Hand-over after the visit to the model helicopter brand

The customer sells a palm-sized, ready-to-fly helicopter and has it made under contract. It needs a micro linear servo to move the swashplate through wire pushrods. Each helicopter takes three, and shops sell it as a spare that the owner fits at home. Volume is 100,000 a year.

What it must do:
- 9.1 mm stroke, with 0.98 N (100 gf) along it both ways, down to 3.2 V.
- Unloaded: 65 mm/s at 3.7 V, and the full stroke from rest in 0.10 s on a full cell (4.2 V).
- Hold 0.98 N without driving the motor; the one lithium cell is tiny.
- Draw no more than 0.5 A, even stalled.
- Follow a 1 to 2 ms command pulse.

What it must fit:
- No more than 25 mm along the stroke, 17 mm across and 9.5 mm high, without the lead. No more than 2.5 g with lead and plug.
- Four airframe posts, 2.1 mm across and 1.5 mm high, spaced 12.3 mm across and 14 mm along the stroke. They take 1 mm screws with 2.0 mm heads.
- A 0.5 mm wire pushrod, hooked at its end, lying level along the stroke and leaving over either end.
- The flight controller's three-way header, BM03B-SRSS-TB, 40 mm from the servo.

It flies indoors and on calm days, at 0 to 40 °C, and is stored in damp rooms. Hard landings knock the pushrods, and that mustn't ruin the servo.

The customer wants a factory cost below 4 dollars, lead and plug included. Our maker does small mouldings and precision metal parts. It winds no motors, and it assembles by hand at the bench, with presses and dispensers but no automatic line.

## Design

**What the swashplate asks for**

The hard cases are 0.98 N on a low cell and 9.1 mm in 0.10 s on a full one. They pull the gearing in opposite directions. The pushrod also pulls above the drive's axis, so the slider is tilted as well as pushed.

**Fitting 9.1 mm of travel into 25 mm**

| Choice | Taken | Alternative | Why it loses |
|---|---|---|---|
| Output | Leadscrew | Rack on a spur train | The load drives it back unless the motor is fed |
| Layout | Motor beside the screw | Motor in line | 11 motor + 4.6 slider + 9.1 travel + 1 bearing = 25.7 mm, before any gears |
| Body | Circuit board as chassis, open frame on top | Closed nylon case, 0.5 mm | A 22 x 15 x 7 mm box adds about 0.7 g, so 2.8 g, and needs another mould |
| Position | Wiper on two printed tracks | Counting motor turns | The count is lost when the cell is unplugged |

The axes lie 3.7 mm apart, both 2.4 mm above the board. The 6 mm gear hangs past the board's edge. Chips go underneath, 1.2 mm high, between the 1.5 mm posts.

**One gear stage between force and speed**

The screw is M1 x 0.25. The stroke takes 9.1 / 0.25 = 36.4 turns. Gears of 29 and 8 teeth give 3.625:1, so 132 motor turns.

- At 5:1, the stroke needs 182 turns. In 0.10 s that averages 109,000 rpm, above the chosen motor's free speed.
- At 2:1, the servo stalls at about 0.9 N on 3.7 V, below the rating.

The motor is a bought 4 x 11 mm coreless unit of 9 ohm, free-running at 85,000 rpm on 3.7 V and 96,500 on 4.2 V. Stalled on a full cell it draws 4.2 V / 9 ohm = 0.47 A, so the 0.5 A limit sets the winding's resistance.

Torque on the screw for each newton at the horn, with friction of 0.15:

- Thread: 0.42 mm x tan (5.4° lead + 9.8° friction) = 0.114 mN m.
- Tilt: the horn's holes are 3.35 mm above the screw and the slider is 4.6 mm long, so 2 x 0.73 N x 0.15 x 0.42 mm = 0.092 mN m.
- Bearings: about 0.01 mN m.

With 0.03 mN m for the wiper, 0.98 N needs 0.98 x 0.22 + 0.03 = 0.25 mN m. I estimate 0.13 mN m at motor stall on 3.7 V, or 0.43 on the screw after gear losses. That gives (0.43 - 0.03) / 0.22 = 1.8 N. On 3.2 V it is about 1.5 N, on 4.2 V about 2.1 N.

The lead angle is 5.4° against a friction angle of 9.8° on the thread's 30° flanks, so at rest the load doesn't turn the screw. That holds down to a friction of about 0.08.

At 2.1 N the horn's moment is 7 N mm at most. On the 0.69 mm thread root that is about 220 N/mm², too much for annealed stainless steel (about 205) but not for cold-worked wire. Turning at 0.98 N, it also reverses about 100 N/mm² each turn; fatigue at the thread's notch must be worked out.

**Fixing the screw at one end only**

A 1 x 3 x 1 mm ball bearing at the lead end takes the thrust both ways, clamped between a collar and a nut. The gear end floats in a bronze bush. Damp and heat lengthen a nylon frame by about 1.1 % of 16.2 mm, or 0.18 mm; the gear's hub stands 0.35 mm off the bush. A second ball bearing would add cost and carry no thrust, so the cost aim settles on the bush. It also puts the thread straight into the slider, without an insert.

**Holding gear centres in a moulding**

Gear tips clear the pinion's roots by 0.06 mm, so the motor can't sit in a loose, drafted bore. Four straight ribs grip the can, 0.06 mm tight across, and only the seat between them has draft. Glue then holds the can in two hoops.

**Reading the slider**

A carbon and a silver track lie under the slider, 10.4 mm long for 9.1 mm of travel. Each takes two spring fingers at about 0.045 N. A skid hangs 0.1 mm above the board, between the tracks. When a knock tilts the slider, the skid is meant to land before the screw or wiper is bent far.

**Pieces and how they are made**

| Piece | Material | Process | What that asks of the shape |
|---|---|---|---|
| Board | FR4 | Etched, routed, populated | 0.5 mm radii in the side notches |
| Frame | PA6 | Moulded, side cores | Channel open below; bearing pocket open above |
| Slider | Acetal | Moulded, drilled, tapped | Mould parts through the horn |
| Wiper | Phosphor bronze | Stamped, plated gold on nickel | One thickness, 0.08 mm |
| Leadscrew | Stainless steel 304 | Headed, rolled, ground | Plain lengths beside the shoulders for run-out |
| Gear, pinion | PA6 | Moulded | Press fits on knurls |
| Nut | Brass C360 | Turned, tapped | All turned from one end |

Nylon wheels are enough: at stall on 4.2 V, 0.49 mN m on a 2.9 mm radius is 0.17 N at the teeth, about 3 N/mm² at the root against 40 for damp nylon. Acetal slides well on steel and differs from the nylon that guides it. Motor, bearing, bush, screws, plug, inks, grease and adhesives are bought.

**Wires**

Three wires are soldered to pads behind the motor and potted in silicone, which takes most of a pull on the lead. They end in an SHR-03V-S-B plug. The motor's two leads loop round the can's rear end to their pads. No wire crosses a moving joint.

**Order at the bench**

1. Print the tracks, then populate the board.
2. Press the pinion on the motor and the motor into the frame.
3. Stake the wiper to the slider, grease it and insert it from below.
4. Turn the screw through the slider from the lead end.
5. Draw the screw 3.5 mm toward the gear end with the slider, drop the bearing in from above, stake the pocket's lips over it and return the screw.
6. Fit the bush, gear and nut; lock the nut and glue the motor.
7. Set the frame on the board by two pegs and drive four screws from below.
8. Solder, pot and label the lead.

The owner replaces the whole servo. Staked and glued joints rule out repair, which suits a spare at this price.

**Check against the brief**

| Target | Verdict |
|---|---|
| 9.1 mm stroke | Met: 9.6 mm between walls, 0.25 mm spare at each end |
| 0.98 N at 3.2 V | Met by calculation, 1.5 N greased; a dry thread would barely reach the rating |
| 65 mm/s at 3.7 V | Met by calculation: about 0.11 s, or 80 mm/s |
| 0.10 s at 4.2 V | To be tested: 132 turns at 91,000 rpm plus 12 ms run-up is 0.10 s, with no reserve for braking; if samples are slower, the gear ratio must drop |
| Hold unpowered | To be tested: the thread locks at rest, but grease and flight vibration lower its friction; if it creeps, the grease must change |
| 0.5 A | To be tested: 0.47 A stalled, but 0.51 A at 0 °C without the bridge's resistance, and about 0.9 A in a reversal at full speed; the controller must limit both |
| Command pulse | To be tested with the controller |
| 25 x 17 x 9.5 mm | Met: 22.0 x 15.4 x 8.2 mm, motor lead's loop included |
| 2.5 g | Met: 2.1 g |
| Posts and screws | Not reliably met: a centred 2.0 mm head clears the nearest boss by only 0.02 mm, and a post clears the nearest frame screw's head by as little; the holes' 0.1 mm of play exceeds both, so the bosses must move inward |
| Pushrod | To be tested: the 0.6 mm holes take the wire, but it clears the gear by only 0.05 mm; if it rubs, the horn's holes must rise |
| Header at 40 mm | Met: about 47 mm of lead |
| Knocks | To be tested, once the customer gives the landing force and the screw's bending is worked out |
| 0 to 40 °C, damp | To be tested; 0.17 mm of end float remains |
| Below 4 dollars | Not costed: needs a sum at 100,000 a year, bench time included; served by the open frame, single ball bearing, moulded wheels and thread in the slider |

Three weak spots remain. The motor is faster than most of its size, so it is wound to order and must be proved on samples. A full-speed run into an end wall can wedge the thread until the gear is turned back by hand; only the controller's stroke limit prevents it. The end walls still need a springy stop. The gears are open to dirt, and must get a light cover that leaves the pushrod's way over them free; 0.4 g is left for it.

design.py (build123d, millimetres) builds the pieces and their assembly, and ends with product, the parts list, where each made piece names the folder of its shop programs. Its other words: bodies: what moves as one, the first standing still; joins: how the copies of a body hold; joints: a tree, each at 0 in the pose drawn; flexible: thin and springy; stops: copies that meet at the end of a range; couples: gears, screws, belts and cables; cables: drawn only; order: each copy with the way it comes from, and how far; show: about six seconds of the product at work; stands: false if it is held, hung or bolted down; mounted: what a wall, door or bench holds; set: formed after fitting; part_of: the larger machine; in_place: wound, tied or threaded where it sits; carries: the load of its use; yearly: how many are made in a year; spec: the ratings, loads, sizes and flows of such a product; aside: pushed off its place meanwhile; drives: what moves each axis; tools: tool points with their payload.

FILE: design.py
"""Micro linear servo: a coreless motor, one spur stage and a leadscrew on their own circuit board."""
import math

from build123d import *


# Board. x runs across it, y along the leadscrew; heights count from its top face.
BOARD_W, BOARD_L, BOARD_T = 15, 16.9, 0.6
PARTS_H = 1.2  # chips under the board
DECK = PARTS_H + BOARD_T  # top face above the floor
EAR_L, NOTCH_SLIDER, NOTCH_MOTOR, ROUTER_R = 3.2, 1.25, 0.35, 0.5
MOUNT_X, MOUNT_Y, MOUNT_D = 12.3, 14, 1.2  # for the airframe's 1 mm screws, with heads to 2.0 (DIN 84), on posts to 2.1
SCREW_HOLE_D, PEG_HOLE_D = 1.0, 0.8

# Gear stage
MODULE, PRESSURE_ANGLE, SHIFT, BACKLASH, ROOT_R = 0.2, 20, 0.45, 0.04, 0.06
GEAR_TEETH, GEAR_OD, GEAR_FACE, GEAR_Y = 29, 6.0, 1.0, -10.2
GEAR_HUB_D, GEAR_HUB_L = 2.4, 0.25
PINION_TEETH, PINION_OD, PINION_FACE, PINION_Y = 8, 2.1, 2.0, -10.8
GEAR_GRIP, PINION_BORE, LEAD_IN = 0.05, 0.58, 0.1  # both wheels sit on knurls, the gear flush with the screw's end

# Axes
AXIS_Z, SCREW_X = 2.4, -2.15
MOTOR_X = SCREW_X + MODULE * (GEAR_TEETH + PINION_TEETH) / 2

# Leadscrew, its bearings and its nut. The ball bearing is clamped between collar and nut and takes the thrust both ways.
# The gear end floats in the bush: the hub stands 0.35 off its flange, and damp and heat lengthen the frame by 0.18 at most.
THREAD_D, PITCH, SCREW_L = 1.0, 0.25, 21.4  # M1 x 0.25
BLANK_D, RUN_OUT = THREAD_D - 0.65 * PITCH, 0.4  # left unrolled before a shoulder
SEAT_D, SEAT_L = 0.6, GEAR_FACE + GEAR_HUB_L  # knurled gear seat
BUSH_BORE, JOURNAL_D, JOURNAL_L = 0.7, 0.68, 1.9  # seat and journal pass through the slider's thread
BEARING_D, BEARING_BORE, BEARING_W, BEARING_Y = 3, 1, 1, 7.9  # ball bearing 681
COLLAR_D, COLLAR_L, RING_SEAT_L = 1.5, 0.3, BEARING_W - 0.1  # the inner ring's seat is ground to h5
SHOULDER = BEARING_Y - GEAR_Y  # this and the two threads count from the screw's gear end
LEAD_THREAD = (SEAT_L + JOURNAL_L + 0.15, SHOULDER - COLLAR_L - RUN_OUT)
NUT_THREAD = (SHOULDER + RING_SEAT_L + RUN_OUT, SCREW_L)
INNER_RING_D, OUTER_RING_BORE = 1.7, 2.3
BUSH_D, BUSH_L, BUSH_FLANGE_D, BUSH_FLANGE_L = 1.8, 1.1, 3.0, 0.3  # shank
NUT_D, NUT_L, NUT_CONE, NUT_NOSE_D, NUT_NOSE_L = 2.0, 1.6, 0.2, 1.6, 0.2
NUT_RECESS_D, NUT_RECESS_L = 1.1, 0.55  # clears the thread's run-out
BEAD_D, BEAD_TIP_D, BEAD_L = 1.6, 1.15, 0.5  # the adhesive that locks the nut

# Motor
MOTOR_D, MOTOR_L, MOTOR_Y = 4, 11, -6.9
MOTOR_REAR = MOTOR_Y + MOTOR_L
SHAFT_D, SHAFT_OUT, NOSE_D, NOSE_L = 0.6, 3.8, 2.1, 0.4
KNURL_RIDGES, KNURL_D, KNURL_ROOT_D, KNURL_L = 10, 0.68, 0.56, 1.6  # under the pinion
CAN_WALL, CAN_FRONT, TUBE_D, TUBE_BORE, TUBE_L, MOTOR_BUSH_L = 0.4, 0.4, 1.4, 1.1, 7.4, 1.0  # the can carries the magnet's flux
CAN_RIM = 0.2  # its wall round the cap
MAGNET_D, MAGNET_L, COIL_D, COIL_BORE, COIL_L = 2.4, 6.6, 3.05, 2.55, 7.4  # three coils of 82 turns of 0.05 wire, in four layers
HUB_Z, HUB_L, COMMUTATOR_D, COMMUTATOR_L = 7.6, 0.6, 1.0, 1.4
CAP_L, CAP_FLOOR, CAP_BORE, POST_RECESS, BRUSH_T, BRUSH_W, BRUSH_L = 2.4, 0.9, 2.8, 0.5, 0.08, 0.5, 1.4
MOTOR_WIRE_D, MOTOR_WIRE_R = 0.5, 1.1
VOLTS, MOTOR_OHMS = 3.7, 9

# Frame
HOUSING_W, HOUSING_H, HOUSING_R, HOUSING_FRONT, HOUSING_REAR = 4.1, 3.85, 0.9, -8.3, 9.4
WALL, DRAFT, EDGE_R, BLEND_R = 0.65, 2, 0.25, 0.3
TAPER = math.tan(math.radians(DRAFT))
ARCH_Y, ARCH_H, WINDOW_W, NUT_HOLE_D, SCREW_WAY_D = 7.7, 4.2, 2.7, 2.3, 2.0
POCKET_L, LUG_W, LUG_H = BEARING_W, 0.3, 1.3  # the bearing's pocket, a push fit without end play, and its lips before staking
SLOT_L, SLOT_W = 14.2, 1.0
BODY_ROOM_W, FOOT_ROOM_W, FOOT_ROOM_H = 2.2, 2.9, 1.35
CRADLE_FRONT, CRADLE_REAR, LIP_H, LIP_W = -7.5, 4.0, 2.3, 0.35
MOTOR_SEAT_D, SEAT_DRAFT = MOTOR_D + 0.1, 0.5  # widens toward the gears, and leaves room for the glue
# Four straight ribs grip the can and fix the gears' centres: a vee along the cradle and a pair in each hoop
MOTOR_RIB_ANGLES, MOTOR_RIB_R, MOTOR_GRIP = (55, 125, 230, 310), 0.6, 0.06
HOOP_W, HOOP_YS, HOOP_BLEND_R = 1.6, (-4.55, 1.15), 0.6
HOOP_R = MOTOR_SEAT_D / 2 + WALL
CHANNEL_W, CHANNEL_RISE, CHANNEL_LEAN = 0.8, 0.4, 25  # the raised glue channel of each hoop
FILM_T, FILM_W, FILM_FILLET = 0.06, 3.6, 0.35  # the adhesive that spreads over the can between the hoops, and climbs their faces
BUSH_SEAT_D, RIBS, RIB_R, RIB_GRIP = BUSH_D + 0.1, 6, 0.25, 0.1  # crush ribs hold the bush
BOSS_D, BOSS_H, PILOT_D = 1.6, 1.8, 0.65
CRADLE_SIDE = MOTOR_X + HOOP_R + AXIS_Z * TAPER
BOSSES = [(CRADLE_SIDE, CRADLE_FRONT + BOSS_D / 2), (CRADLE_SIDE, -0.1), *((-4.35, side * 7.25) for side in (-1, 1))]
PEGS, PEG_D, PEG_L = [(0.4, -6.4), (3.2, 3.0)], 0.6, 0.5
FASTENER_D, FASTENER_L, FASTENER_HEAD_D, FASTENER_HEAD_H = 0.8, 2.4, 1.5, 0.66  # the tips come level with the bosses

# Slider and wiper
SLIDER_L, SLIDER_Y, SLIDE_PLAY = 4.6, -0.5, 0.2
HORN_H, HORN_R, HORN_HOLE_D, HORN_HOLE_PITCH = 6.4, 1.0, 0.6, 1.3
HORN_HOLE_Z = AXIS_Z + (GEAR_OD + HORN_HOLE_D) / 2 + 0.05  # a level pushrod passes over the gear
MOUTH_D = 1.3  # a countersink leads the screw in and keeps off its run-out
WELL_L, WELL_H, WELL_R, GREASE_W = 1.0, 1.3, 0.2, 1.4  # a well across the middle of the thread keeps it greased
FOOT_Z = 0.65  # underside of the slider
SKID_W, SKID_L, SKID_Y, SKID_GAP = 0.4, 2.0, -0.6, 0.1  # lands between the tracks before a knock on the horn bends screw or wiper
STUD_Y, STUD, STUD_HEAD, STUD_HEAD_H = 1.8, (1.3, 0.45), (1.7, 0.8), 0.25  # oblong, behind the fingers' roots and clear of them for the hot tip
WIPER_T, WIPER_BASE, WIPER_SLOT = 0.08, (1.25, SLIDER_L / 2), (STUD[0] + 0.1, STUD[1] + 0.1)
FINGER_W, FINGER_GAP, FINGER_ROOT, FINGER_TIP, FINGER_R = 0.35, 0.1, 0.1, 0.15, 0.25
FINGER_SLOPE, FINGER_KNEE, FINGER_FREE = 10, 40, 5  # degrees; the die bends each finger 0.26 lower than it sits, for 0.05 N
TRACK_W, TRACK_L, TRACK_T, TRACK_R, TRACK_X, TRACK_Y = 1.0, 10.4, 0.05, 0.1, 0.85, -1.85  # as high as copper and ink together
CARBON_X, SILVER_X = SCREW_X - TRACK_X, SCREW_X + TRACK_X
CARBON_INK = "resistor ink, carbon in epoxy resin, 500 ohm a square"  # 9.8 squares between its end pads: 5 kilohms
SILVER_INK = "conductor ink, silver in epoxy resin, 0.03 ohm a square"  # on a copper land of its whole length
FINGER_XS = [side * TRACK_X + k * (FINGER_W + FINGER_GAP) / 2 for side in (-1, 1) for k in (-1, 1)]
WIPER_W = FINGER_XS[-1] - FINGER_XS[0] + FINGER_W
HALF_TRAVEL, STROKE, FORCE = (SLOT_L - SLIDER_L) / 2, 9.1, 0.98  # to the walls; as the controller limits it; newtons

# Wiring
MOTOR_PADS, MOTOR_PAD_W, SOLDER_H = [(5.85, -3.15), (5.45, 2.5)], 1.5, 0.7
WIRE_D, LEAD_X = 0.8, 2.9
LEAD_PAD, LEAD_PAD_Y, LEAD_PAD_PITCH, WIRE_START_Z, WIRE_RISE = (0.8, 1.6), 6.2, 1.0, 0.45, 9
LEAD_PAD_XS = [LEAD_X + k * LEAD_PAD_PITCH for k in (-1, 0, 1)]
# The blob over the wires' joints: y, x and z of the middle, half width, half height
BLOB_ROWS = [(4.5, 3.3, 0.1, 1.4, 0.5), (5.0, 3.1, 0.1, 2.3, 1.4), (6.0, 2.35, 0.2, 2.9, 2.2), (7.2, 2.25, 0.4, 2.8, 2.05),
             (8.2, 2.7, 0.6, 2.2, 1.4), (8.8, 2.9, 0.85, 1.7, 0.7)]
LABEL_W, LABEL_T, LABEL_GLUE, LABEL_R, LABEL_NECK_R, LABEL_TAIL = 2.5, 0.08, 0.02, 0.9, 0.6, 6.0
PLUG_W, PLUG_L, PLUG_H, PLUG_EARS_W, PLUG_PITCH = 4.0, 5.0, 2.8, 5.0, 1.0  # JST SHR-03V-S-B, for the host's header BM03B-SRSS-TB
KEY_W, KEY_H = 0.25, 1.1  # a key along each side of the nose, so that it goes in one way up
PIN_Z, PIN_W, PIN_H = -0.8, 0.3, 0.6  # the header's pins lie off its middle
CONTACT_W, CONTACT_TOP, CONTACT_L, CONTACT_Y = 0.7, 0.65, 3.4, 1.1
CONTACT_BOTTOM = PIN_Z - PIN_H / 2 - LEAD_IN

UP = (Align.CENTER, Align.CENTER, Align.MIN)
DOWN = (Align.CENTER, Align.CENTER, Align.MAX)


def across(y, x=0, z=0):
    """A sketch plane square to the leadscrew: its x and y are the frame's x and z; it extrudes toward -y."""
    return Plane(origin=(x, y, z), x_dir=(1, 0, 0), z_dir=(0, -1, 0))


def turned(profile):
    """A solid of revolution about z from (radius, z) corners."""
    with BuildPart() as body:
        with BuildSketch(Plane.XZ):
            Polygon(*profile, align=None)
        revolve(axis=Axis.Z)
    return body.part


def ring(outside, bore, start, end):
    return turned([(bore / 2, start), (outside / 2, start), (outside / 2, end), (bore / 2, end)])


# Board and tracks

def board_outline():
    with BuildSketch() as outline:
        Rectangle(BOARD_W, BOARD_L)
        for side, depth in ((-1, NOTCH_SLIDER), (1, NOTCH_MOTOR)):
            with Locations((side * (BOARD_W / 2 - depth + 1), 0)):
                RectangleRounded(2, BOARD_L - 2 * EAR_L, ROUTER_R, mode=Mode.SUBTRACT)
    return outline.sketch


def make_board():
    with BuildPart() as board:
        extrude(board_outline(), BOARD_T)
        with GridLocations(MOUNT_X, MOUNT_Y, 2, 2):
            Hole(MOUNT_D / 2)
        with Locations(*BOSSES):
            Hole(SCREW_HOLE_D / 2)
        with Locations(*PEGS):
            Hole(PEG_HOLE_D / 2)
    return board.part


def make_track():
    # A track of the potentiometer: ink, screen printed on the board and cured
    with BuildPart() as track:
        with BuildSketch():
            RectangleRounded(TRACK_W, TRACK_L, TRACK_R)
        extrude(amount=TRACK_T)
    return track.part


# Frame

def housing_section(height, radius):
    with BuildSketch() as section:
        Trapezoid(HOUSING_W, height, 90 - DRAFT, align=(Align.CENTER, Align.MIN))
        fillet(section.vertices().group_by(Axis.Y)[-1], radius)
    return section.sketch


def hoop_section(offset):
    """The motor's seat with its raised channel, grown by offset, about the motor's axis."""
    radius = MOTOR_SEAT_D / 2 + offset
    with BuildSketch() as section:
        Circle(radius)
        with Locations((0, radius + CHANNEL_RISE)):
            Trapezoid(CHANNEL_W + 1.2 * offset + 2 * math.tan(math.radians(CHANNEL_LEAN)), 1, 90 - CHANNEL_LEAN, align=(Align.CENTER, Align.MAX))
        fillet(section.vertices().filter_by_position(Axis.Y, radius / 2, 2 * radius), 0.1 + offset / 3)
    return section.sketch


def slider_section(play, bottom):
    # The slider's wide foot and its body, arched over the thread, less play
    foot, body, ledge = (FOOT_ROOM_W - play) / 2, (BODY_ROOM_W - play) / 2, FOOT_ROOM_H - play / 2
    with BuildSketch() as section:
        with BuildLine():
            Polyline((body, AXIS_Z), (body, ledge), (foot, ledge), (foot, bottom), (-foot, bottom), (-foot, ledge), (-body, ledge), (-body, AXIS_Z))
            ThreePointArc((-body, AXIS_Z), (0, AXIS_Z + body), (body, AXIS_Z))
        make_face()
        fillet(section.vertices().filter_by_position(Axis.Y, ledge - 0.01, ledge + 0.01), 0.15)
    return section.sketch


def slider_room():
    """The channel that guides the slider, open underneath."""
    with BuildPart() as room:
        with BuildSketch(across(0, SCREW_X)):
            add(slider_section(0, 0))
        extrude(amount=SLOT_L / 2, both=True)
    return room.part


def bearing_pocket():
    # The 681 bearing's seat as moulded, open upward
    with BuildPart() as pocket:
        with BuildSketch(across(BEARING_Y + POCKET_L, SCREW_X, AXIS_Z)):
            Circle(BEARING_D / 2)
            Trapezoid(BEARING_D + AXIS_Z * TAPER, AXIS_Z, 90 - math.degrees(math.atan(TAPER / 2)), rotation=180, align=(Align.CENTER, Align.MAX))
        extrude(amount=POCKET_L)
    return pocket.part


def bush_seat(start):
    with BuildPart() as seat:
        with BuildSketch(across(-SLOT_L / 2, SCREW_X, AXIS_Z)):
            Circle(BUSH_SEAT_D / 2)
            with PolarLocations((BUSH_D - RIB_GRIP) / 2 + RIB_R, RIBS):
                Circle(RIB_R, mode=Mode.SUBTRACT)
        extrude(amount=-SLOT_L / 2 - start)
    return seat.part


def motor_way():
    """The motor's seat between its ribs, and the hoops' channel, from the gear end to the motor's shoulder."""
    length = MOTOR_REAR - HOUSING_FRONT
    with BuildPart() as way:
        with BuildSketch(across(HOUSING_FRONT, MOTOR_X, AXIS_Z)):
            add(hoop_section(length * math.tan(math.radians(SEAT_DRAFT))))
        extrude(amount=-length, taper=SEAT_DRAFT)
        with BuildSketch(across(HOUSING_FRONT, MOTOR_X, AXIS_Z)):
            with Locations(*[Vector((MOTOR_D - MOTOR_GRIP) / 2 + MOTOR_RIB_R, 0).rotate(Axis.Z, angle) for angle in MOTOR_RIB_ANGLES]):
                Circle(MOTOR_RIB_R)
        extrude(amount=-length, mode=Mode.SUBTRACT)
    return way.part


def screw_way(diameter, start, end):
    with BuildPart() as way:
        with BuildSketch(across(end, SCREW_X, AXIS_Z)):
            Circle(diameter / 2)
        extrude(amount=end - start)
    return way.part


def frame_body():
    """The frame without the bearing's pocket."""
    box, arch = housing_section(HOUSING_H, HOUSING_R), housing_section(ARCH_H, HOUSING_W / 2 - 0.15)
    with BuildPart() as frame:
        # slider housing, blended into an arch round the bearing
        extrude(across(SLOT_L / 2, SCREW_X) * box, SLOT_L / 2 - HOUSING_FRONT)
        extrude(across(HOUSING_REAR, SCREW_X) * arch, HOUSING_REAR - ARCH_Y)
        loft([across(SLOT_L / 2, SCREW_X) * box, across(ARCH_Y, SCREW_X) * arch])
        ends = frame.faces().sort_by(Axis.Y)
        fillet([e for f in (ends[0], ends[-1]) for e in f.edges() if e.center().Z > 0.1], EDGE_R)
        # motor cradle and screw bosses
        with BuildSketch() as sole:
            with Locations((SCREW_X, CRADLE_FRONT)):
                Rectangle(CRADLE_SIDE - SCREW_X, CRADLE_REAR - CRADLE_FRONT, align=(Align.MIN, Align.MIN))
            with Locations((SCREW_X, 0)):
                Rectangle(HOUSING_W, SLOT_L)
            with Locations(*BOSSES):
                Circle(BOSS_D / 2)
            sides = (CRADLE_SIDE, SCREW_X - HOUSING_W / 2)
            fillet([v for v in sole.vertices() if min(abs(v.X - x) for x in sides) < 1e-4 and abs(v.Y) < SLOT_L / 2], BLEND_R)
        cradle = extrude(amount=BOSS_H, mode=Mode.PRIVATE)
        add(cradle.solid().draft([f for f in cradle.faces() if abs(f.normal_at().Z) < 0.5], Plane.XY, DRAFT))
        with BuildSketch(Plane.XY.offset(BOSS_H)):
            with Locations((SCREW_X, (CRADLE_FRONT + CRADLE_REAR) / 2)):
                Rectangle(MOTOR_X + MOTOR_SEAT_D / 2 + LIP_W - SCREW_X, CRADLE_REAR - CRADLE_FRONT - 2 * BOSS_H * TAPER, align=(Align.MIN, Align.CENTER))
        extrude(amount=LIP_H - BOSS_H)
        # hoops, blended into the housing's shoulder
        for y in HOOP_YS:
            with BuildSketch(across(y, MOTOR_X, AXIS_Z)) as hoop:
                add(hoop_section(WALL))
                Rectangle(3 * HOOP_R, 2 * HOOP_R, align=(Align.CENTER, Align.MIN), mode=Mode.INTERSECT)
                Trapezoid(2 * (HOOP_R + (AXIS_Z - BOSS_H) * TAPER), AXIS_Z - BOSS_H, 90 - DRAFT, align=(Align.CENTER, Align.MAX))
                add(box.moved(Pos(SCREW_X - MOTOR_X, -AXIS_Z)))
                fillet(hoop.vertices().sort_by_distance((SCREW_X + HOUSING_W / 2 - HOOP_BLEND_R / 2 - MOTOR_X, HOUSING_H - AXIS_Z))[0], HOOP_BLEND_R)
            extrude(amount=HOOP_W / 2, both=True)
        # the motor slides in from the gear end, up to a shoulder in the housing's side
        add(motor_way(), mode=Mode.SUBTRACT)
        # slider channel, slot and the leadscrew's holes
        add(slider_room(), mode=Mode.SUBTRACT)
        with BuildSketch(Plane.XY.offset(AXIS_Z)):
            with Locations((SCREW_X, 0)):
                Rectangle(SLOT_W, SLOT_L)
        extrude(amount=HOUSING_H, mode=Mode.SUBTRACT)
        add(bush_seat(HOUSING_FRONT), mode=Mode.SUBTRACT)
        add(screw_way(SCREW_WAY_D, SLOT_L / 2, BEARING_Y), mode=Mode.SUBTRACT)
        add(screw_way(NUT_HOLE_D, BEARING_Y + POCKET_L, HOUSING_REAR), mode=Mode.SUBTRACT)
        # lead-in of the bearing's pocket
        with BuildSketch(Plane.YZ.shift_origin((0, BEARING_Y + POCKET_L / 2, ARCH_H)).offset(SCREW_X)):
            Trapezoid(POCKET_L + 2 * LEAD_IN, 3 * LEAD_IN, math.degrees(math.atan(3)), rotation=180, align=(Align.CENTER, Align.MIN))
        extrude(amount=WINDOW_W / 2, both=True, mode=Mode.SUBTRACT)
        # screw pilots and locating pegs
        with Locations(*BOSSES):
            Cylinder(PILOT_D / 2, HOUSING_H, align=UP, mode=Mode.SUBTRACT)
        with Locations(*PEGS):
            Cylinder(PEG_D / 2, PEG_L, align=DOWN)
        chamfer(frame.edges().group_by(Axis.Z)[0], LEAD_IN)
    return frame.part


def make_frame():
    with BuildPart() as frame:
        add(frame_body())
        # the pocket's lips are staked over the bearing, and leave a window
        add(screw_way(BEARING_D, BEARING_Y, BEARING_Y + POCKET_L), mode=Mode.SUBTRACT)
        with Locations((SCREW_X, BEARING_Y + POCKET_L / 2, AXIS_Z)):
            Box(WINDOW_W, POCKET_L, ARCH_H, align=UP, mode=Mode.SUBTRACT)
    return frame.part


# Slider and wiper, about the leadscrew's axis on the board's top face

def grease_well():
    with BuildSketch(Plane.YZ.shift_origin((0, 0, AXIS_Z))) as well:
        RectangleRounded(WELL_L, WELL_H, WELL_R)
    return well.sketch


def slider_blank():
    """The slider as moulded, without its thread and stud."""
    horn = (SLOT_W - SLIDE_PLAY) / 2
    with BuildPart() as slider:
        with BuildSketch(Plane.YZ.shift_origin((0, 0, AXIS_Z))) as blade:
            Rectangle(SLIDER_L, HORN_H - AXIS_Z, align=(Align.CENTER, Align.MIN))
            fillet(blade.vertices().group_by(Axis.Y)[-1], HORN_R)
        extrude(amount=horn, both=True)
        fillet([e for e in slider.edges() if abs(e.center().X) > horn / 2 and e.center().Z > AXIS_Z + 0.1], 0.2)
        with BuildSketch(across(0)):
            add(slider_section(SLIDE_PLAY, FOOT_Z))
        extrude(amount=SLIDER_L / 2, both=True)
        with Locations((0, SKID_Y, FOOT_Z)):
            Box(SKID_W, SKID_L, FOOT_Z - SKID_GAP, align=DOWN)
        chamfer(slider.edges().group_by(Axis.Z)[0].filter_by(Axis.X), LEAD_IN)
        with Locations(Plane.YZ.shift_origin((0, 0, HORN_HOLE_Z))), GridLocations(HORN_HOLE_PITCH, 0, 3, 1):
            Hole(HORN_HOLE_D / 2)  # pushrod holes
        extrude(grease_well(), SLIDER_L, both=True, mode=Mode.SUBTRACT)
    return slider.part


def slider_mouth():
    """The face that the screw enters by, looking outward."""
    return Location((0, SLIDER_L / 2, AXIS_Z), (-90, 0, 0))


def under_foot(depth=0):
    return Plane(origin=(0, STUD_Y, FOOT_Z - depth))


def make_slider():
    with BuildPart() as slider:
        add(slider_blank())
        with Locations(slider_mouth()):
            CounterSinkHole(THREAD_D / 2, MOUTH_D / 2, counter_sink_angle=90)
        # the stud, staked over the wiper
        with BuildSketch(under_foot()):
            SlotOverall(*STUD)
        extrude(amount=-WIPER_T)
        with BuildSketch(under_foot(WIPER_T)):
            SlotOverall(*STUD_HEAD)
        extrude(amount=-STUD_HEAD_H)
    return slider.part


def make_grease():
    # What stays in the slider's well once the screw has run through it
    with BuildPart() as grease:
        extrude(grease_well(), GREASE_W / 2, both=True)
        with Locations(across(0, 0, AXIS_Z)):
            Hole(THREAD_D / 2)
    return grease.part


def finger_run():
    """Length of a finger's straight slope, so that its knee rests on the track."""
    slope = math.radians(FINGER_SLOPE)
    return (FOOT_Z - WIPER_T - TRACK_T - (2 * FINGER_R + WIPER_T) * (1 - math.cos(slope))) / math.sin(slope)


def bent_strip(start, heading, thickness, moves):
    """Side view of a strip from its middle line: moves are straight lengths, or (inner radius, degrees to the left)."""
    at, sides = Vector(*start), ([], [])
    way = lambda degrees: Vector(math.cos(math.radians(degrees)), math.sin(math.radians(degrees)))
    edge = lambda point, degrees, side: point + way(degrees + 90) * (thickness / 2 - side * thickness)
    for move in moves:
        if isinstance(move, tuple):
            radius, turn = math.copysign(move[0] + thickness / 2, move[1]), move[1]
            centre = at + way(heading + 90) * radius
            stations = [(centre - way(a + 90) * radius, a) for a in (heading, heading + turn / 2, heading + turn)]
        else:
            stations = [(at, heading), (at + way(heading) * move, heading)]
        for side in (0, 1):
            sides[side].append([edge(*station, side) for station in stations])
        at, heading = stations[-1]
    with BuildSketch() as strip:
        with BuildLine():
            for points in sides[0] + sides[1]:
                (ThreePointArc if len(points) == 3 else Line)(*points)
            Line(sides[0][0][0], sides[1][0][0])
            Line(sides[0][-1][-1], sides[1][-1][-1])
        make_face()
    return strip.sketch


def make_wiper():
    # Four fingers, two on each track
    moves = [FINGER_ROOT, (FINGER_R, FINGER_SLOPE), finger_run(), (FINGER_R, -FINGER_KNEE), FINGER_TIP]
    with BuildPart() as wiper:
        with BuildSketch(Plane.XY.offset(FOOT_Z)):
            with Locations((0, WIPER_BASE[0])):
                Rectangle(WIPER_W, WIPER_BASE[1] - WIPER_BASE[0], align=(Align.CENTER, Align.MIN))
            with Locations((0, STUD_Y)):
                SlotOverall(*WIPER_SLOT, mode=Mode.SUBTRACT)
        extrude(amount=-WIPER_T)
        for x in FINGER_XS:
            with BuildSketch(Plane.YZ.offset(x)):
                add(bent_strip((WIPER_BASE[0], FOOT_Z - WIPER_T / 2), 180, WIPER_T, moves))
            extrude(amount=FINGER_W / 2, both=True)
    return wiper.part


# Drive train, each piece along its own z

def spur_outline(teeth, outside, shift):
    """Involute teeth, the first on +x."""
    angle = math.radians(PRESSURE_ANGLE)
    pitch = MODULE * teeth / 2
    base, root, tip = pitch * math.cos(angle), pitch - MODULE * (1.25 - shift), outside / 2
    involute = lambda a: math.tan(a) - a
    thick = MODULE * (math.pi / 2 + 2 * shift * math.tan(angle)) - BACKLASH / 2
    half = lambda r: thick / (2 * pitch) + involute(angle) - involute(math.acos(min(base / r, 1)))
    polar = lambda r, a: (r * math.cos(a), r * math.sin(a))
    radii = [root + (tip - root) * k / 6 for k in range(7)]
    step = 2 * math.pi / teeth
    with BuildSketch() as outline:
        with BuildLine():
            for middle in (k * step for k in range(teeth)):
                Spline(*[polar(r, middle - half(r)) for r in radii])
                ThreePointArc(polar(tip, middle - half(tip)), polar(tip, middle), polar(tip, middle + half(tip)))
                Spline(*[polar(r, middle + half(r)) for r in reversed(radii)])
                ThreePointArc(polar(root, middle + half(root)), polar(root, middle + step / 2), polar(root, middle + step - half(root)))
        make_face()
        fillet([v for v in outline.vertices() if math.hypot(v.X, v.Y) < root + 1e-4], ROOT_R)
    return outline.sketch


def make_gear():
    with BuildPart() as gear:
        extrude(spur_outline(GEAR_TEETH, GEAR_OD, -SHIFT), GEAR_FACE)
        Cylinder(GEAR_HUB_D / 2, SEAT_L, align=UP)
        fillet([e for e in gear.edges().filter_by(GeomType.CIRCLE) if (e.arc_center.Z, e.radius) == (GEAR_FACE, GEAR_HUB_D / 2)], 0.2)
        with Locations((0, 0, SEAT_L)):
            CounterSinkHole((SEAT_D - GEAR_GRIP) / 2, (SEAT_D - GEAR_GRIP) / 2 + LEAD_IN, counter_sink_angle=90)
    return gear.part


def make_pinion():
    with BuildPart() as pinion:
        extrude(spur_outline(PINION_TEETH, PINION_OD, SHIFT), PINION_FACE)
        with Locations((0, 0, PINION_FACE)):
            CounterSinkHole(PINION_BORE / 2, PINION_BORE / 2 + LEAD_IN, counter_sink_angle=90)
    return pinion.part


def leadscrew_profile(thread_d, stock=0):
    """Gear seat, journal, lead thread, collar, the inner ring's seat and the nut's thread; stock lies on the two ground rounds."""
    seat, collar, thread, blank = SEAT_D / 2, COLLAR_D / 2, thread_d / 2, BLANK_D / 2
    journal, ring_seat, ring_end = JOURNAL_D / 2 + stock, BEARING_BORE / 2 + stock, SHOULDER + RING_SEAT_L
    return [(0, 0), (seat - LEAD_IN, 0), (seat, LEAD_IN), (seat, SEAT_L), (journal, SEAT_L), (journal, SEAT_L + JOURNAL_L),
            (thread, LEAD_THREAD[0]), (thread, LEAD_THREAD[1]), (blank, LEAD_THREAD[1] + LEAD_IN),
            (blank, SHOULDER - COLLAR_L), (collar, SHOULDER - COLLAR_L), (collar, SHOULDER), (ring_seat, SHOULDER), (ring_seat, ring_end),
            (blank, ring_end + LEAD_IN), (blank, NUT_THREAD[0] - LEAD_IN), (thread, NUT_THREAD[0]),
            (thread, SCREW_L - 2 * LEAD_IN), (THREAD_D / 2 - 2 * LEAD_IN, SCREW_L), (0, SCREW_L)]


def make_leadscrew():
    return turned(leadscrew_profile(THREAD_D))


def make_nut():
    # The nose clamps the bearing's inner ring against the collar
    bore, recess, nose, outside = THREAD_D / 2, NUT_RECESS_D / 2, NUT_NOSE_D / 2, NUT_D / 2
    return turned([(recess, 0), (nose, 0), (outside, NUT_NOSE_L), (outside, NUT_L - NUT_CONE), (outside - NUT_CONE, NUT_L),
                   (bore, NUT_L), (bore, NUT_RECESS_L), (recess, NUT_RECESS_L)])


def make_lock_bead():
    return turned([(THREAD_D / 2, 0), (BEAD_D / 2, 0), (BEAD_TIP_D / 2, BEAD_L), (THREAD_D / 2, BEAD_L)])


def make_bush():
    with BuildPart() as bush:
        Cylinder(BUSH_D / 2, BUSH_L, align=UP)
        chamfer(bush.edges().group_by(Axis.Z)[-1], LEAD_IN)
        Cylinder(BUSH_FLANGE_D / 2, BUSH_FLANGE_L, align=DOWN)
        with Locations((0, 0, BUSH_L)):
            CounterSinkHole(BUSH_BORE / 2, BUSH_BORE / 2 + LEAD_IN, counter_sink_angle=90)
    return bush.part


def make_outer_ring():
    return ring(BEARING_D, OUTER_RING_BORE, 0, BEARING_W)


def make_inner_ring():
    with BuildPart() as inner:
        add(ring(INNER_RING_D, BEARING_BORE, 0, BEARING_W))
        add(ring(OUTER_RING_BORE - 0.04, INNER_RING_D, 0.2, BEARING_W - 0.2))  # balls and cage
    return inner.part


def make_frame_screw():
    # Pan-head tapping screw
    shank, head = FASTENER_D / 2, FASTENER_HEAD_D / 2
    with BuildPart() as screw:
        add(turned([(0, -FASTENER_L), (0.1, -FASTENER_L), (shank, 0.8 * FASTENER_D - FASTENER_L), (shank, 0), (head, 0),
                    (head, 0.6 * FASTENER_HEAD_H), (head - 0.2, FASTENER_HEAD_H), (0, FASTENER_HEAD_H)]))
        with Locations((0, 0, FASTENER_HEAD_H)), PolarLocations(0, 2, 0, 180):
            Box(FASTENER_D, 0.18, FASTENER_HEAD_H / 2, align=DOWN, mode=Mode.SUBTRACT)
    return screw.part


# Coreless motor: front face on z = 0, shaft toward +z

def make_motor_can():
    with BuildPart() as can:
        Cylinder(MOTOR_D / 2, MOTOR_L, align=DOWN)
        fillet(can.edges().group_by(Axis.Z)[-1], 0.25)
        chamfer(can.edges().group_by(Axis.Z)[0], LEAD_IN)
        with Locations((0, 0, -CAN_FRONT)):
            Cylinder(MOTOR_D / 2 - CAN_WALL, MOTOR_L, align=DOWN, mode=Mode.SUBTRACT)
        with Locations((0, 0, -MOTOR_L)):
            Cylinder(MOTOR_D / 2 - CAN_RIM, CAP_L, align=UP, mode=Mode.SUBTRACT)
        Hole(TUBE_D / 2)
    return can.part


def make_motor_tube():
    with BuildPart() as tube:
        Cylinder(TUBE_D / 2, TUBE_L, align=DOWN)
        Cylinder(NOSE_D / 2, NOSE_L, align=UP)
        with Locations((0, 0, NOSE_L)):
            CounterBoreHole(TUBE_BORE / 2, NOSE_D / 2 - 0.3, 0.15)
    return tube.part


def make_motor_bush():
    return ring(TUBE_BORE, SHAFT_D + 0.03, 0, MOTOR_BUSH_L)


def make_motor_magnet():
    return ring(MAGNET_D, TUBE_D, -TUBE_L + 0.1, -TUBE_L + 0.1 + MAGNET_L)


def make_motor_cap():
    with BuildPart() as cap:
        with Locations((0, 0, -MOTOR_L)):
            Cylinder(MOTOR_D / 2 - CAN_RIM, CAP_L, align=UP)
            with Locations((0, 0, CAP_FLOOR)):
                Cylinder(CAP_BORE / 2, CAP_L, align=UP, mode=Mode.SUBTRACT)
            with PolarLocations(MOTOR_WIRE_R, 2):
                Cylinder(MOTOR_WIRE_D / 2, CAP_FLOOR, align=UP, mode=Mode.SUBTRACT)
    return cap.part


def make_motor_brush():
    # A leaf that lies on the commutator, and its post for the lead
    foot, top = POST_RECESS - MOTOR_L, CAP_L - MOTOR_L - 0.1
    with BuildPart() as brush:
        with Locations((MOTOR_WIRE_R, 0, foot)):
            Cylinder(MOTOR_WIRE_D / 2, top - foot, align=UP)
        with BuildSketch(Plane.XY.offset(top)):
            reach = math.degrees(math.asin((COMMUTATOR_D + BRUSH_T) / 2 / MOTOR_WIRE_R))
            add(bent_strip((MOTOR_WIRE_R, 0), 180 - reach, BRUSH_T, [BRUSH_L]))
        extrude(amount=-BRUSH_W)
    return brush.part


def make_motor_shaft():
    with BuildPart() as shaft:
        with Locations((0, 0, SHAFT_OUT)):
            Cylinder(SHAFT_D / 2, SHAFT_OUT + MOTOR_L - CAP_FLOOR - 0.05, align=DOWN)
        chamfer(shaft.edges().filter_by(GeomType.CIRCLE), LEAD_IN / 2)
        with BuildSketch(Plane.XY.offset(SHAFT_OUT - LEAD_IN)):
            with BuildLine():
                Polyline([Vector((KNURL_ROOT_D if k % 2 else KNURL_D) / 2, 0).rotate(Axis.Z, 180 * k / KNURL_RIDGES) for k in range(2 * KNURL_RIDGES)], close=True)
            make_face()
        extrude(amount=-KNURL_L)
    return shaft.part


def make_motor_winding():
    return ring(COIL_D, COIL_BORE, -HUB_Z - HUB_L, COIL_L - HUB_Z - HUB_L)


def make_motor_commutator():
    with BuildPart() as commutator:
        with Locations((0, 0, -HUB_Z)):
            Cylinder(COIL_BORE / 2, HUB_L, align=DOWN)
            Cylinder(COMMUTATOR_D / 2, HUB_L + COMMUTATOR_L, align=DOWN)
            Hole(SHAFT_D / 2)
    return commutator.part


# Lead

def solder_dome(width, length, height):
    with BuildPart() as dome:
        for rise, size, corner in ((0, 1, 0.15), (0.6, 0.85, 0.3), (1, 0.4, 0.45)):
            with BuildSketch(Plane.XY.offset(rise * height)):
                RectangleRounded(size * width, size * length, corner * size * width)
        loft()
    return dome.part


def make_motor_solder():
    return solder_dome(MOTOR_PAD_W, MOTOR_PAD_W, SOLDER_H)


def make_lead_solder():
    return solder_dome(*LEAD_PAD, WIRE_D)


def glue_film():
    """The upper side of a sleeve along z, from hoop to hoop, with a fillet at each end."""
    span, film = HOOP_YS[1] - HOOP_YS[0] - HOOP_W, MOTOR_D / 2 + FILM_T
    with BuildPart() as sleeve:
        add(turned([(0, 0), (film + FILM_FILLET, 0), (film, FILM_FILLET), (film, span - FILM_FILLET), (film + FILM_FILLET, span), (0, span)]))
        Box(FILM_W, MOTOR_D, span, align=(Align.CENTER, Align.MIN, Align.MIN), mode=Mode.INTERSECT)
    return sleeve.part


def make_motor_glue():
    """The adhesive that fills the hoops down to the cradle's ribs, and its film between them."""
    with BuildPart() as glue:
        with Locations(*[(MOTOR_X, y, AXIS_Z + MOTOR_D / 2 * math.sin(math.radians(MOTOR_RIB_ANGLES[-1]))) for y in HOOP_YS]):
            Box(2 * HOOP_R, HOOP_W, 2 * HOOP_R, align=UP)
        add(motor_way(), mode=Mode.INTERSECT)
        add(glue_film().moved(Location(across(HOOP_YS[1] - HOOP_W / 2, MOTOR_X, AXIS_Z))))
        with Locations(across(0, MOTOR_X, AXIS_Z)):
            Hole(MOTOR_D / 2)
    return glue.part


def make_strain_relief():
    with BuildPart() as blob:
        for y, x, z, half_width, half_height in BLOB_ROWS:
            with BuildSketch(across(y, x, z)):
                Ellipse(half_width, half_height)
        loft()
        split(bisect_by=Plane.XY)
        split(bisect_by=Plane(origin=(SCREW_X + HOUSING_W / 2, 0, 0), z_dir=(1, 0, TAPER)))  # it runs up against the housing
        for x in LEAD_PAD_XS:
            add(make_lead_solder().moved(Pos(x, LEAD_PAD_Y)), mode=Mode.SUBTRACT)
            with Locations(Location((x, LEAD_PAD_Y, WIRE_START_Z), (WIRE_RISE - 90, 0, 0))):
                Cylinder(WIRE_D / 2, BOARD_L, align=UP, mode=Mode.SUBTRACT)
    return blob.part


def label_moves():
    """A tail, the neck, the loop round the lead, the neck and the other tail."""
    loop, neck = LABEL_R + LABEL_T / 2, LABEL_NECK_R + LABEL_T / 2
    turn = math.degrees(math.acos((neck + (LABEL_T + LABEL_GLUE) / 2) / (loop + neck)))
    tail = LABEL_TAIL - (loop + neck) * math.sin(math.radians(turn))
    return [tail, (LABEL_NECK_R, -turn), (LABEL_R, 180 + 2 * turn), (LABEL_NECK_R, -turn), tail]


def make_label():
    with BuildPart() as label:
        with BuildSketch(across(0)):
            add(bent_strip((LABEL_TAIL, (LABEL_T + LABEL_GLUE) / 2), 180, LABEL_T, label_moves()))
        extrude(amount=LABEL_W / 2, both=True)
    return label.part


def make_plug():
    # Wires enter at y = 0
    with BuildPart() as plug:
        with BuildSketch(across(PLUG_L)):
            RectangleRounded(PLUG_W - 2 * KEY_W, PLUG_H, 0.3)
            with Locations((0, (KEY_H - PLUG_H) / 2)):
                RectangleRounded(PLUG_W, KEY_H, 0.2)
        extrude(amount=PLUG_L)
        chamfer(plug.faces().sort_by(Axis.Y)[-1].edges(), LEAD_IN)
        for width, length in (((PLUG_W + PLUG_EARS_W) / 2, 1.7), (PLUG_EARS_W, 0.8)):
            with BuildSketch(across(length)):
                RectangleRounded(width, PLUG_H, 0.3)
            extrude(amount=length)
        with Locations((0, 3.1, 0.3)), GridLocations(PLUG_W - 2 * KEY_W, 0, 2, 1):  # recesses for the header's detents
            Box(0.3, 2.2, 0.7, mode=Mode.SUBTRACT)
        with GridLocations(PLUG_PITCH, 0, 3, 1):
            with Locations((0, 0, CONTACT_BOTTOM)):
                for width, length in ((WIRE_D, CONTACT_Y), (CONTACT_W, CONTACT_Y + CONTACT_L)):
                    Box(width, length, CONTACT_TOP - CONTACT_BOTTOM, align=(Align.CENTER, Align.MIN, Align.MIN), mode=Mode.SUBTRACT)
            with Locations((0, 0, PIN_Z)):  # pin entries
                Box(PIN_W + 2 * LEAD_IN, PLUG_L, PIN_H + LEAD_IN, align=(Align.CENTER, Align.MIN, Align.CENTER), mode=Mode.SUBTRACT)
            with Locations((0, 3.7, 0)):  # windows at the lances' tips
                Box(CONTACT_W, 0.4, PLUG_H, align=UP, mode=Mode.SUBTRACT)
        with Locations((0, 2.75, PLUG_H / 2)):
            Box(3 * PLUG_PITCH + 0.2, 2.3, 0.3, mode=Mode.SUBTRACT)
            with GridLocations(PLUG_PITCH, 0, 4, 1):  # slits between the lances
                Box(0.2, 2.3, 0.9, mode=Mode.SUBTRACT)
    return plug.part


def make_contact():
    # Crimp contact
    with BuildPart() as contact:
        with Locations((0, 0, CONTACT_BOTTOM)):
            Box(CONTACT_W, CONTACT_L, CONTACT_TOP - CONTACT_BOTTOM, align=(Align.CENTER, Align.MIN, Align.MIN))
        with Locations((0, CONTACT_L, PIN_Z)):  # socket
            Box(PIN_W, 1.8, PIN_H + LEAD_IN, align=(Align.CENTER, Align.MAX, Align.CENTER), mode=Mode.SUBTRACT)
        with Locations((0, 0, CONTACT_TOP)):  # crimp barrel
            Box(CONTACT_W, 1.4, 0.3, align=(Align.CENTER, Align.MIN, Align.MAX), mode=Mode.SUBTRACT)
    return contact.part


# The lead as it lies: its middle line, and three wires twisted round it

PLUG_PLACE = Pos(-12.5, 48.2, 2.35) * Rot(0, 0, 78) * Rot(10, 0, 0) * Rot(0, -30, 0)
LABEL_AT, LABEL_TILT = (2.6, 31.2, 1.9), 12
LEAD_LINE = [(LEAD_X, 9.2, DECK + 0.93), (3.0, 12.8, 2.7), (2.55, 16.5, 2.4), (2.7, 21.8, 2.1), (2.6, 27, 2.0), LABEL_AT, (2.3, 34.7, 1.8),
             (0.4, 39.1, 1.7), (-2.6, 42.8, 1.7), (-5.5, 45.3, 1.7), (-8.6, 47.0, 1.9), tuple(PLUG_PLACE.position)]
LEAD_TURNS, TWIST_R, TWIST_FROM, TWIST_TO, FAN_L = 2.5, 0.48, 6, 40.5, 4


def on_deck(x, y, z=0):
    return [x, y, DECK + z]


def with_tangents(points, first, last):
    """Cable stations on the fixed body, each heading from the point before it to the one after."""
    points = [Vector(*p) for p in points]
    ways = [Vector(*first), *(b - a for a, b in zip(points, points[2:])), Vector(*last)]
    return [["base", [round(v, 3) for v in p], [round(v, 3) for v in w.normalized()]] for p, w in zip(points, ways)]


def lead_wire(k):
    """Wire k (-1 ground, 0 plus, 1 command): from its pad through the twist to its contact."""
    ease = lambda f: (f := min(max(f, 0), 1)) * f * (3 - 2 * f)
    plug = Plane(PLUG_PLACE)
    rise = Vector(0, 1, 0).rotate(Axis.X, WIRE_RISE)
    line = Edge.make_spline([Vector(*p) for p in LEAD_LINE], [rise, plug.y_dir])
    pad = Vector(*on_deck(LEAD_PAD_XS[k + 1], LEAD_PAD_Y, WIRE_START_Z))
    points, count, phase = [pad, pad + rise * 1.7], 44, math.radians(120 * k)
    for t in (i / count for i in range(count + 1)):
        run, heading = t * line.length, line % t
        right = heading.cross(Vector(0, 0, 1) * (1 - ease(2 * t - 1)) + plug.z_dir * ease(2 * t - 1)).normalized()
        turn = 360 * LEAD_TURNS * min(max((run - TWIST_FROM) / (TWIST_TO - TWIST_FROM), 0), 1)
        right = right.rotate(Axis((0, 0, 0), heading), -turn)
        bundled = ease(min(run, line.length - run) / FAN_L)  # side by side at both ends
        apart = k * (LEAD_PAD_PITCH if t < 0.5 else PLUG_PITCH)
        points.append(line @ t + right * (apart * (1 - bundled) + bundled * TWIST_R * math.sin(phase)) - right.cross(heading) * bundled * TWIST_R * math.cos(phase))
    return with_tangents([*points, points[-1] + plug.y_dir * CONTACT_Y], rise, plug.y_dir)

BRUSH_POST_Y = MOTOR_REAR - POST_RECESS
RED_LEAD = [(MOTOR_X - MOTOR_WIRE_R, BRUSH_POST_Y, AXIS_Z), (0.47, 4.25, 2.47), (0.7, 4.8, 2.95), (1.15, 4.95, 3.55), (1.9, 4.75, 4.05), (4.05, 3.2, 4.9),
            (5.9, 2.3, 3.5), (7.0, 1.5, 2.1), (7.6, 0.3, 1.1), (7.4, -1.1, 0.7), (6.6, -2.3, 0.5), (*MOTOR_PADS[0], SOLDER_H / 2)]
BLUE_LEAD = [(MOTOR_X + MOTOR_WIRE_R, BRUSH_POST_Y, AXIS_Z), (2.6, 4.45, 2.4), (2.05, 5.5, 2.3), (1.25, 5.95, 2.65), (0.7, 5.85, 3.5), (0.9, 5.4, 4.4),
             (1.75, 5.05, 4.75), (3.6, 4.9, 4.45), (5.3, 4.6, 3.2), (6.45, 3.9, 2.0), (6.4, 3.35, 0.9), (*MOTOR_PADS[1], SOLDER_H / 2)]

if __name__ == "__main__":
    deck = Pos(0, 0, DECK)
    on_screw = lambda y: deck * Pos(SCREW_X, y, AXIS_Z) * Rot(-90, 0, 0)
    motor = deck * Pos(MOTOR_X, MOTOR_Y, AXIS_Z) * Rot(90, 0, 0)
    carriage = deck * Pos(SCREW_X, SLIDER_Y, 0)
    track, screw, contact, solder = make_track(), make_frame_screw(), make_contact(), make_motor_solder()
    motor_bush, brush, lead_solder = make_motor_bush(), make_motor_brush(), make_lead_solder()
    assembly = Compound(children=[
        Pos(0, 0, PARTS_H) * make_board(),  # Board-1
        deck * Pos(CARBON_X, TRACK_Y, 0) * track,  # Carbon track-1
        deck * Pos(SILVER_X, TRACK_Y, 0) * track,  # Silver track-1
        deck * make_frame(),  # Frame-1
        *[Pos(x, y, PARTS_H) * Rot(180, 0, 0) * screw for x, y in BOSSES],  # Frame screw
        on_screw(HOUSING_FRONT) * make_bush(),  # Bush-1
        on_screw(BEARING_Y) * make_outer_ring(),  # Bearing outer ring-1
        on_screw(BEARING_Y) * make_inner_ring(),  # Bearing inner ring-1
        on_screw(GEAR_Y) * make_leadscrew(),  # Leadscrew-1
        on_screw(GEAR_Y) * make_gear(),  # Gear-1
        on_screw(BEARING_Y + BEARING_W) * make_nut(),  # Nut-1
        on_screw(BEARING_Y + BEARING_W + NUT_L) * make_lock_bead(),  # Lock bead-1
        carriage * make_slider(),  # Slider-1
        carriage * make_wiper(),  # Wiper-1
        carriage * make_grease(),  # Grease-1
        motor * make_motor_can(),  # Motor can-1
        motor * make_motor_tube(),  # Motor tube-1
        *[motor * Pos(0, 0, z) * motor_bush for z in (0.25 - MOTOR_BUSH_L, -TUBE_L)],  # Motor bush
        motor * make_motor_magnet(),  # Motor magnet-1
        motor * make_motor_cap(),  # Motor cap-1
        *[motor * Rot(0, 0, a) * brush for a in (0, 180)],  # Motor brush
        motor * make_motor_shaft(),  # Motor shaft-1
        motor * make_motor_winding(),  # Motor winding-1
        motor * make_motor_commutator(),  # Motor commutator-1
        deck * Pos(MOTOR_X, PINION_Y, AXIS_Z) * Rot(-90, 0, 180 / PINION_TEETH) * make_pinion(),  # Pinion-1
        *[deck * Pos(x, y, 0) * solder for x, y in MOTOR_PADS],  # Motor solder
        deck * make_motor_glue(),  # Motor glue-1
        *[deck * Pos(x, LEAD_PAD_Y, 0) * lead_solder for x in LEAD_PAD_XS],  # Lead solder
        deck * make_strain_relief(),  # Strain relief-1
        Pos(*LABEL_AT) * Rot(0, -LABEL_TILT, 0) * make_label(),  # Label-1
        PLUG_PLACE * make_plug(),  # Plug-1
        *[PLUG_PLACE * Pos(k * PLUG_PITCH, CONTACT_Y, 0) * contact for k in (-1, 0, 1)],  # Plug contact
    ])

MOTOR = f"coreless motor 4 x 11, knurled shaft 0.6, N35H magnet, {VOLTS} V, {MOTOR_OHMS} ohm, 85000 rpm"
BEARING = "ball bearing 681, 1 x 3 x 1"
PLUG = "crimp plug JST SHR-03V-S-B with contacts, 3 ways at 1.0 pitch, 5 x 5 x 2.8, 1 A"
STATOR = ["Motor can-1", "Motor tube-1", "Motor bush-1", "Motor bush-2", "Motor magnet-1", "Motor cap-1", "Motor brush-1", "Motor brush-2"]
ROTOR = ["Motor shaft-1", "Motor winding-1", "Motor commutator-1"]
SLIDER = ["Slider-1", "Wiper-1", "Grease-1"]
SOLDER = ["Motor solder-1", "Motor solder-2", "Lead solder-1", "Lead solder-2", "Lead solder-3"]
TRAVEL = [round(-HALF_TRAVEL - SLIDER_Y, 2), round(HALF_TRAVEL - SLIDER_Y, 2)]
HORN_AT = on_deck(SCREW_X, SLIDER_Y, HORN_HOLE_Z)
thread = lambda male, start, end: [{"male": male, "d": THREAD_D, "pitch": PITCH, "from": start, "to": end}]

product = {
    "name": "Micro linear servo",
    "yearly": 100000,
    "pieces": {
        "Board": {"folder": "board", "material": "FR4", "finish": "#0f6b35 plastic"},
        "Frame": {"folder": "frame", "material": "PA6", "finish": "#e6e5df plastic", "set": True},
        "Slider": {"folder": "slider", "material": "acetal (POM)", "finish": "#eeece8 plastic", "set": True,
                   "threads": thread(False, [0, -SLIDER_L / 2, AXIS_Z], [0, SLIDER_L / 2, AXIS_Z])},
        "Wiper": {"folder": "wiper", "material": "phosphor bronze", "finish": "gold"},
        "Leadscrew": {"folder": "leadscrew", "material": "stainless steel 304", "finish": "steel",
                      "threads": [*thread(True, *([0, 0, z] for z in LEAD_THREAD)), *thread(True, *([0, 0, z] for z in NUT_THREAD))]},
        "Gear": {"folder": "gear", "material": "PA6", "finish": "#eeece8 plastic"},
        "Pinion": {"folder": "pinion", "material": "PA6", "finish": "#eeeef0 plastic"},
        "Nut": {"folder": "nut", "material": "brass C360", "finish": "brass", "threads": thread(False, [0, 0, NUT_RECESS_L], [0, 0, NUT_L])},
        # The inks are bought as paste; the board's program makes their screens and says how they are printed and cured.
        "Carbon track": {"bought": CARBON_INK, "material": "resin", "finish": "black plastic"},
        "Silver track": {"bought": SILVER_INK, "material": "resin", "finish": "#c4c6ca plastic"},
        "Grease": {"bought": "synthetic grease with PTFE, NLGI 1, for plastics", "material": "PTFE grease", "finish": "#d8c89a plastic"},
        "Label": {"bought": "self-adhesive flag label 16 x 2.5", "material": "PET", "finish": "white plastic", "flexible": True},
        "Frame screw": {"bought": f"TAPPING {FASTENER_D}x{FASTENER_L}"},
        "Bush": {"bought": "flanged sintered bush 0.7 x 1.8 x 1.4, oiled", "material": "sintered bronze", "finish": "bronze"},
        "Bearing outer ring": {"bought": BEARING, "material": "bearing steel 100Cr6", "finish": "steel"},
        "Bearing inner ring": {"bought": BEARING, "material": "bearing steel 100Cr6", "finish": "steel"},
        "Motor can": {"bought": MOTOR, "material": "steel, nickel plated", "finish": "nickel", "grams": 0.37},
        "Motor tube": {"bought": MOTOR, "material": "brass", "finish": "bronze", "grams": 0.045},
        "Motor bush": {"bought": MOTOR, "material": "sintered bronze", "finish": "bronze", "grams": 0.005},
        "Motor magnet": {"bought": MOTOR, "material": "neodymium magnet", "finish": "dark grey paint", "grams": 0.15},
        "Motor cap": {"bought": MOTOR, "material": "PA6", "finish": "#d0d0d0 plastic", "grams": 0.02},
        "Motor brush": {"bought": MOTOR, "material": "silver alloy", "finish": "silver", "grams": 0.004},
        "Motor shaft": {"bought": MOTOR, "material": "stainless steel", "finish": "steel", "grams": 0.03},
        "Motor winding": {"bought": MOTOR, "material": "copper", "finish": "copper", "grams": 0.08},
        "Motor commutator": {"bought": MOTOR, "material": "copper", "finish": "gold", "grams": 0.015},
        "Motor solder": {"bought": "solder SAC305", "material": "tin", "finish": "tin", "grams": 0.008},
        "Lead solder": {"bought": "solder SAC305, fine wire", "material": "tin", "finish": "tin", "grams": 0.005},
        "Motor glue": {"bought": "epoxy resin adhesive, amber", "material": "resin", "finish": "#d4b04c plastic"},
        "Lock bead": {"bought": "epoxy adhesive", "material": "resin", "finish": "#6b5236 plastic"},
        "Strain relief": {"bought": "white silicone adhesive, neutral cure", "material": "silicone", "finish": "#f0f0f2 plastic"},
        "Plug": {"bought": PLUG, "material": "PA6", "finish": "#e8e8e4 plastic"},
        "Plug contact": {"bought": PLUG, "material": "phosphor bronze", "finish": "tin"},
    },
    "bodies": {
        "base": ["Board-1", "Frame-1"],
        "slider": SLIDER,
        "leadscrew": ["Leadscrew-1", "Gear-1", "Nut-1", "Lock bead-1", "Bearing inner ring-1"],
        "rotor": [*ROTOR, "Pinion-1"],
    },
    "joins": [
        ["Carbon track-1", "Board-1", "glue"], ["Silver track-1", "Board-1", "glue"],  # by the inks' own resin
        ["Bush-1", "Frame-1", "press"], ["Motor can-1", "Frame-1", "press"], ["Frame-1", "Bearing outer ring-1", "stake"],
        ["Gear-1", "Leadscrew-1", "press"], ["Pinion-1", "Motor shaft-1", "press"],
        ["Slider-1", "Wiper-1", "stake"], ["Motor glue-1", "Frame-1", "glue"], ["Motor glue-1", "Motor can-1", "glue"],
        *[[joint, "Board-1", "solder"] for joint in SOLDER],
        ["Strain relief-1", "Board-1", "glue"], ["Lock bead-1", "Nut-1", "glue"], ["Lock bead-1", "Leadscrew-1", "glue"],
    ],
    "joints": [
        {"name": "stroke", "type": "slide", "on": "base", "moves": "slider", "at": on_deck(SCREW_X, SLIDER_Y, AXIS_Z), "axis": [0, 1, 0], "range": TRAVEL},
        {"name": "leadscrew", "type": "hinge", "on": "base", "moves": "leadscrew", "at": on_deck(SCREW_X, BEARING_Y + BEARING_W / 2, AXIS_Z), "axis": [0, 1, 0]},
        {"name": "rotor", "type": "hinge", "on": "base", "moves": "rotor", "at": on_deck(MOTOR_X, MOTOR_Y, AXIS_Z), "axis": [0, 1, 0]},
    ],
    "stops": [{"joint": "stroke", "at": end, "between": ["Slider-1", "Frame-1"]} for end in TRAVEL],
    # Power runs the other way, from the rotor through the leadscrew to the slider
    "couples": [
        {"follows": "leadscrew", "drive": "stroke", "ratio": -360 / PITCH, "between": ["Leadscrew-1", "Slider-1"]},
        {"follows": "rotor", "drive": "leadscrew", "ratio": -GEAR_TEETH / PINION_TEETH, "between": ["Pinion-1", "Gear-1"]},
    ],
    # Behind the bridge the motor stalls at 0.13 mN m, or 0.43 on the screw, of which the wiper takes 0.03. For each newton at the horn,
    # its tilting moment included, the greased thread (friction 0.15) takes 0.21 and the bearings 0.01: 1.8 N at 3.7 V, 1.5 N at 3.2 V.
    # Unloaded, the stroke takes 0.11 s at 3.7 V and 0.10 s at 4.2 V.
    "drives": [{"joint": "stroke", "by": ["Motor can-1", "Motor shaft-1"], "rated": FORCE, "peak": 1.8, "speed": 65}],
    "carries": [{"on": ["Slider-1"], "newtons": FORCE, "way": [0, 1, 0]}],
    "tools": [{"on": "Slider-1", "at": HORN_AT, "payload_kg": 0.1}],
    # One rail: 3.2 to 4.2 V from the host's cell, which the host protects; 0.4 A at stall, by the plug (1 A) and the 30 AWG lead to J1:
    #   black ground, orange-red plus, white the 1 to 2 ms command to the controller U1.
    # Motor: bridge Q1 to Q4 (0.46 A), pads M1, red and blue leads to the brush posts.
    # Position sensor: carbon track across the rail; wiper and silver track to U1's analogue input, all on the board.
    #   R5 pulls a lifted wiper to zero, which no place on the track gives, and U1 then brakes the motor.
    # There is no brake, limit switch or stop button: the thread locks itself, and U1 limits the stroke and cuts off a stalled motor.
    "cables": [
        *[{"d": WIRE_D, "finish": finish, "through": lead_wire(k)} for k, finish in ((-1, "black plastic"), (0, "#e8401c plastic"), (1, "#ececec plastic"))],
        *[{"d": MOTOR_WIRE_D, "finish": finish, "through": with_tangents([on_deck(*p) for p in way], (0, 1, 0), (-0.6, -0.8, -0.1))}
          for way, finish in ((RED_LEAD, "#b8202c plastic"), (BLUE_LEAD, "#14548c plastic"))],
    ],
    "order": [
        {"put": ["Board-1"]},
        {"put": ["Carbon track-1", "Silver track-1"], "in_place": "poured"},  # printed on the panel, before its parts are placed
        {"group": "slider", "steps": [{"put": ["Slider-1"]}, {"put": ["Wiper-1"], "from": [0, 0, -1], "travel": 2}, {"put": ["Grease-1"], "in_place": "poured"}]},
        {"group": "motor", "steps": [{"put": STATOR + ROTOR}, {"put": ["Pinion-1"], "from": [0, -1, 0], "travel": 4}]},
        {"group": "mechanism", "steps": [
            {"put": ["Frame-1"]},
            {"put": ["@motor"], "from": [0, -1, 0], "travel": 14},
            {"put": ["@slider"], "from": [0, 0, -1], "travel": 8},
            {"put": ["Leadscrew-1"], "from": [0, 1, 0], "travel": 22},  # it is turned through the slider's thread
            # Pushed toward the gear end, the slider draws the screw out of the pocket; pushed back, it feeds it through the bearing.
            {"put": ["Bearing outer ring-1", "Bearing inner ring-1"], "from": [0, 0, 1], "travel": 6,
             "aside": {copy: [0, SHOULDER - SCREW_L - 0.2, 0] for copy in ("Leadscrew-1", *SLIDER)}},
            {"put": ["Bush-1"], "from": [0, -1, 0], "travel": 4},
            {"put": ["Gear-1"], "from": [0, -1, 0], "travel": 4},  # against an anvil on the screw's other end
            {"put": ["Nut-1"], "from": [0, 1, 0], "travel": 4},  # run up tight, with the gear held
            {"put": ["Lock bead-1", "Motor glue-1"], "in_place": "poured"},
        ]},
        {"put": ["@mechanism"], "from": [0, 0, 1], "travel": 5},
        {"put": [f"Frame screw-{k + 1}" for k in range(len(BOSSES))], "from": [0, 0, -1], "travel": 4},
        {"put": ["Plug-1", "Plug contact-1", "Plug contact-2", "Plug contact-3"], "from": [0, 0, 1], "travel": 5},  # comes crimped to its lead
        *[{"put": [joint], "from": [0, 0, 1], "travel": 7} for joint in SOLDER],  # melted in place
        {"put": ["Strain relief-1"], "in_place": "poured"},
        {"put": ["Label-1"], "in_place": "wound"},
    ],
    "show": [
        {"move": {"stroke": STROKE / 2 - SLIDER_Y}, "seconds": 1.5},
        {"move": {"stroke": -STROKE / 2 - SLIDER_Y}, "seconds": 2.5},
        {"move": {"stroke": 2}, "seconds": 1.3},
        {"move": {"stroke": 0}, "seconds": 0.7},
    ],
    "stands": False,
    "mounted": ["Board-1"],
    "part_of": "model helicopter",
    # The 2.1 g include about 0.3 g of wires and board copper, which are no pieces here
    "spec": {"grams": 2.1, "volts": VOLTS, "size": [None, None, 8.2], "loads": [{"joint": "stroke", "newtons": FORCE}]},
}
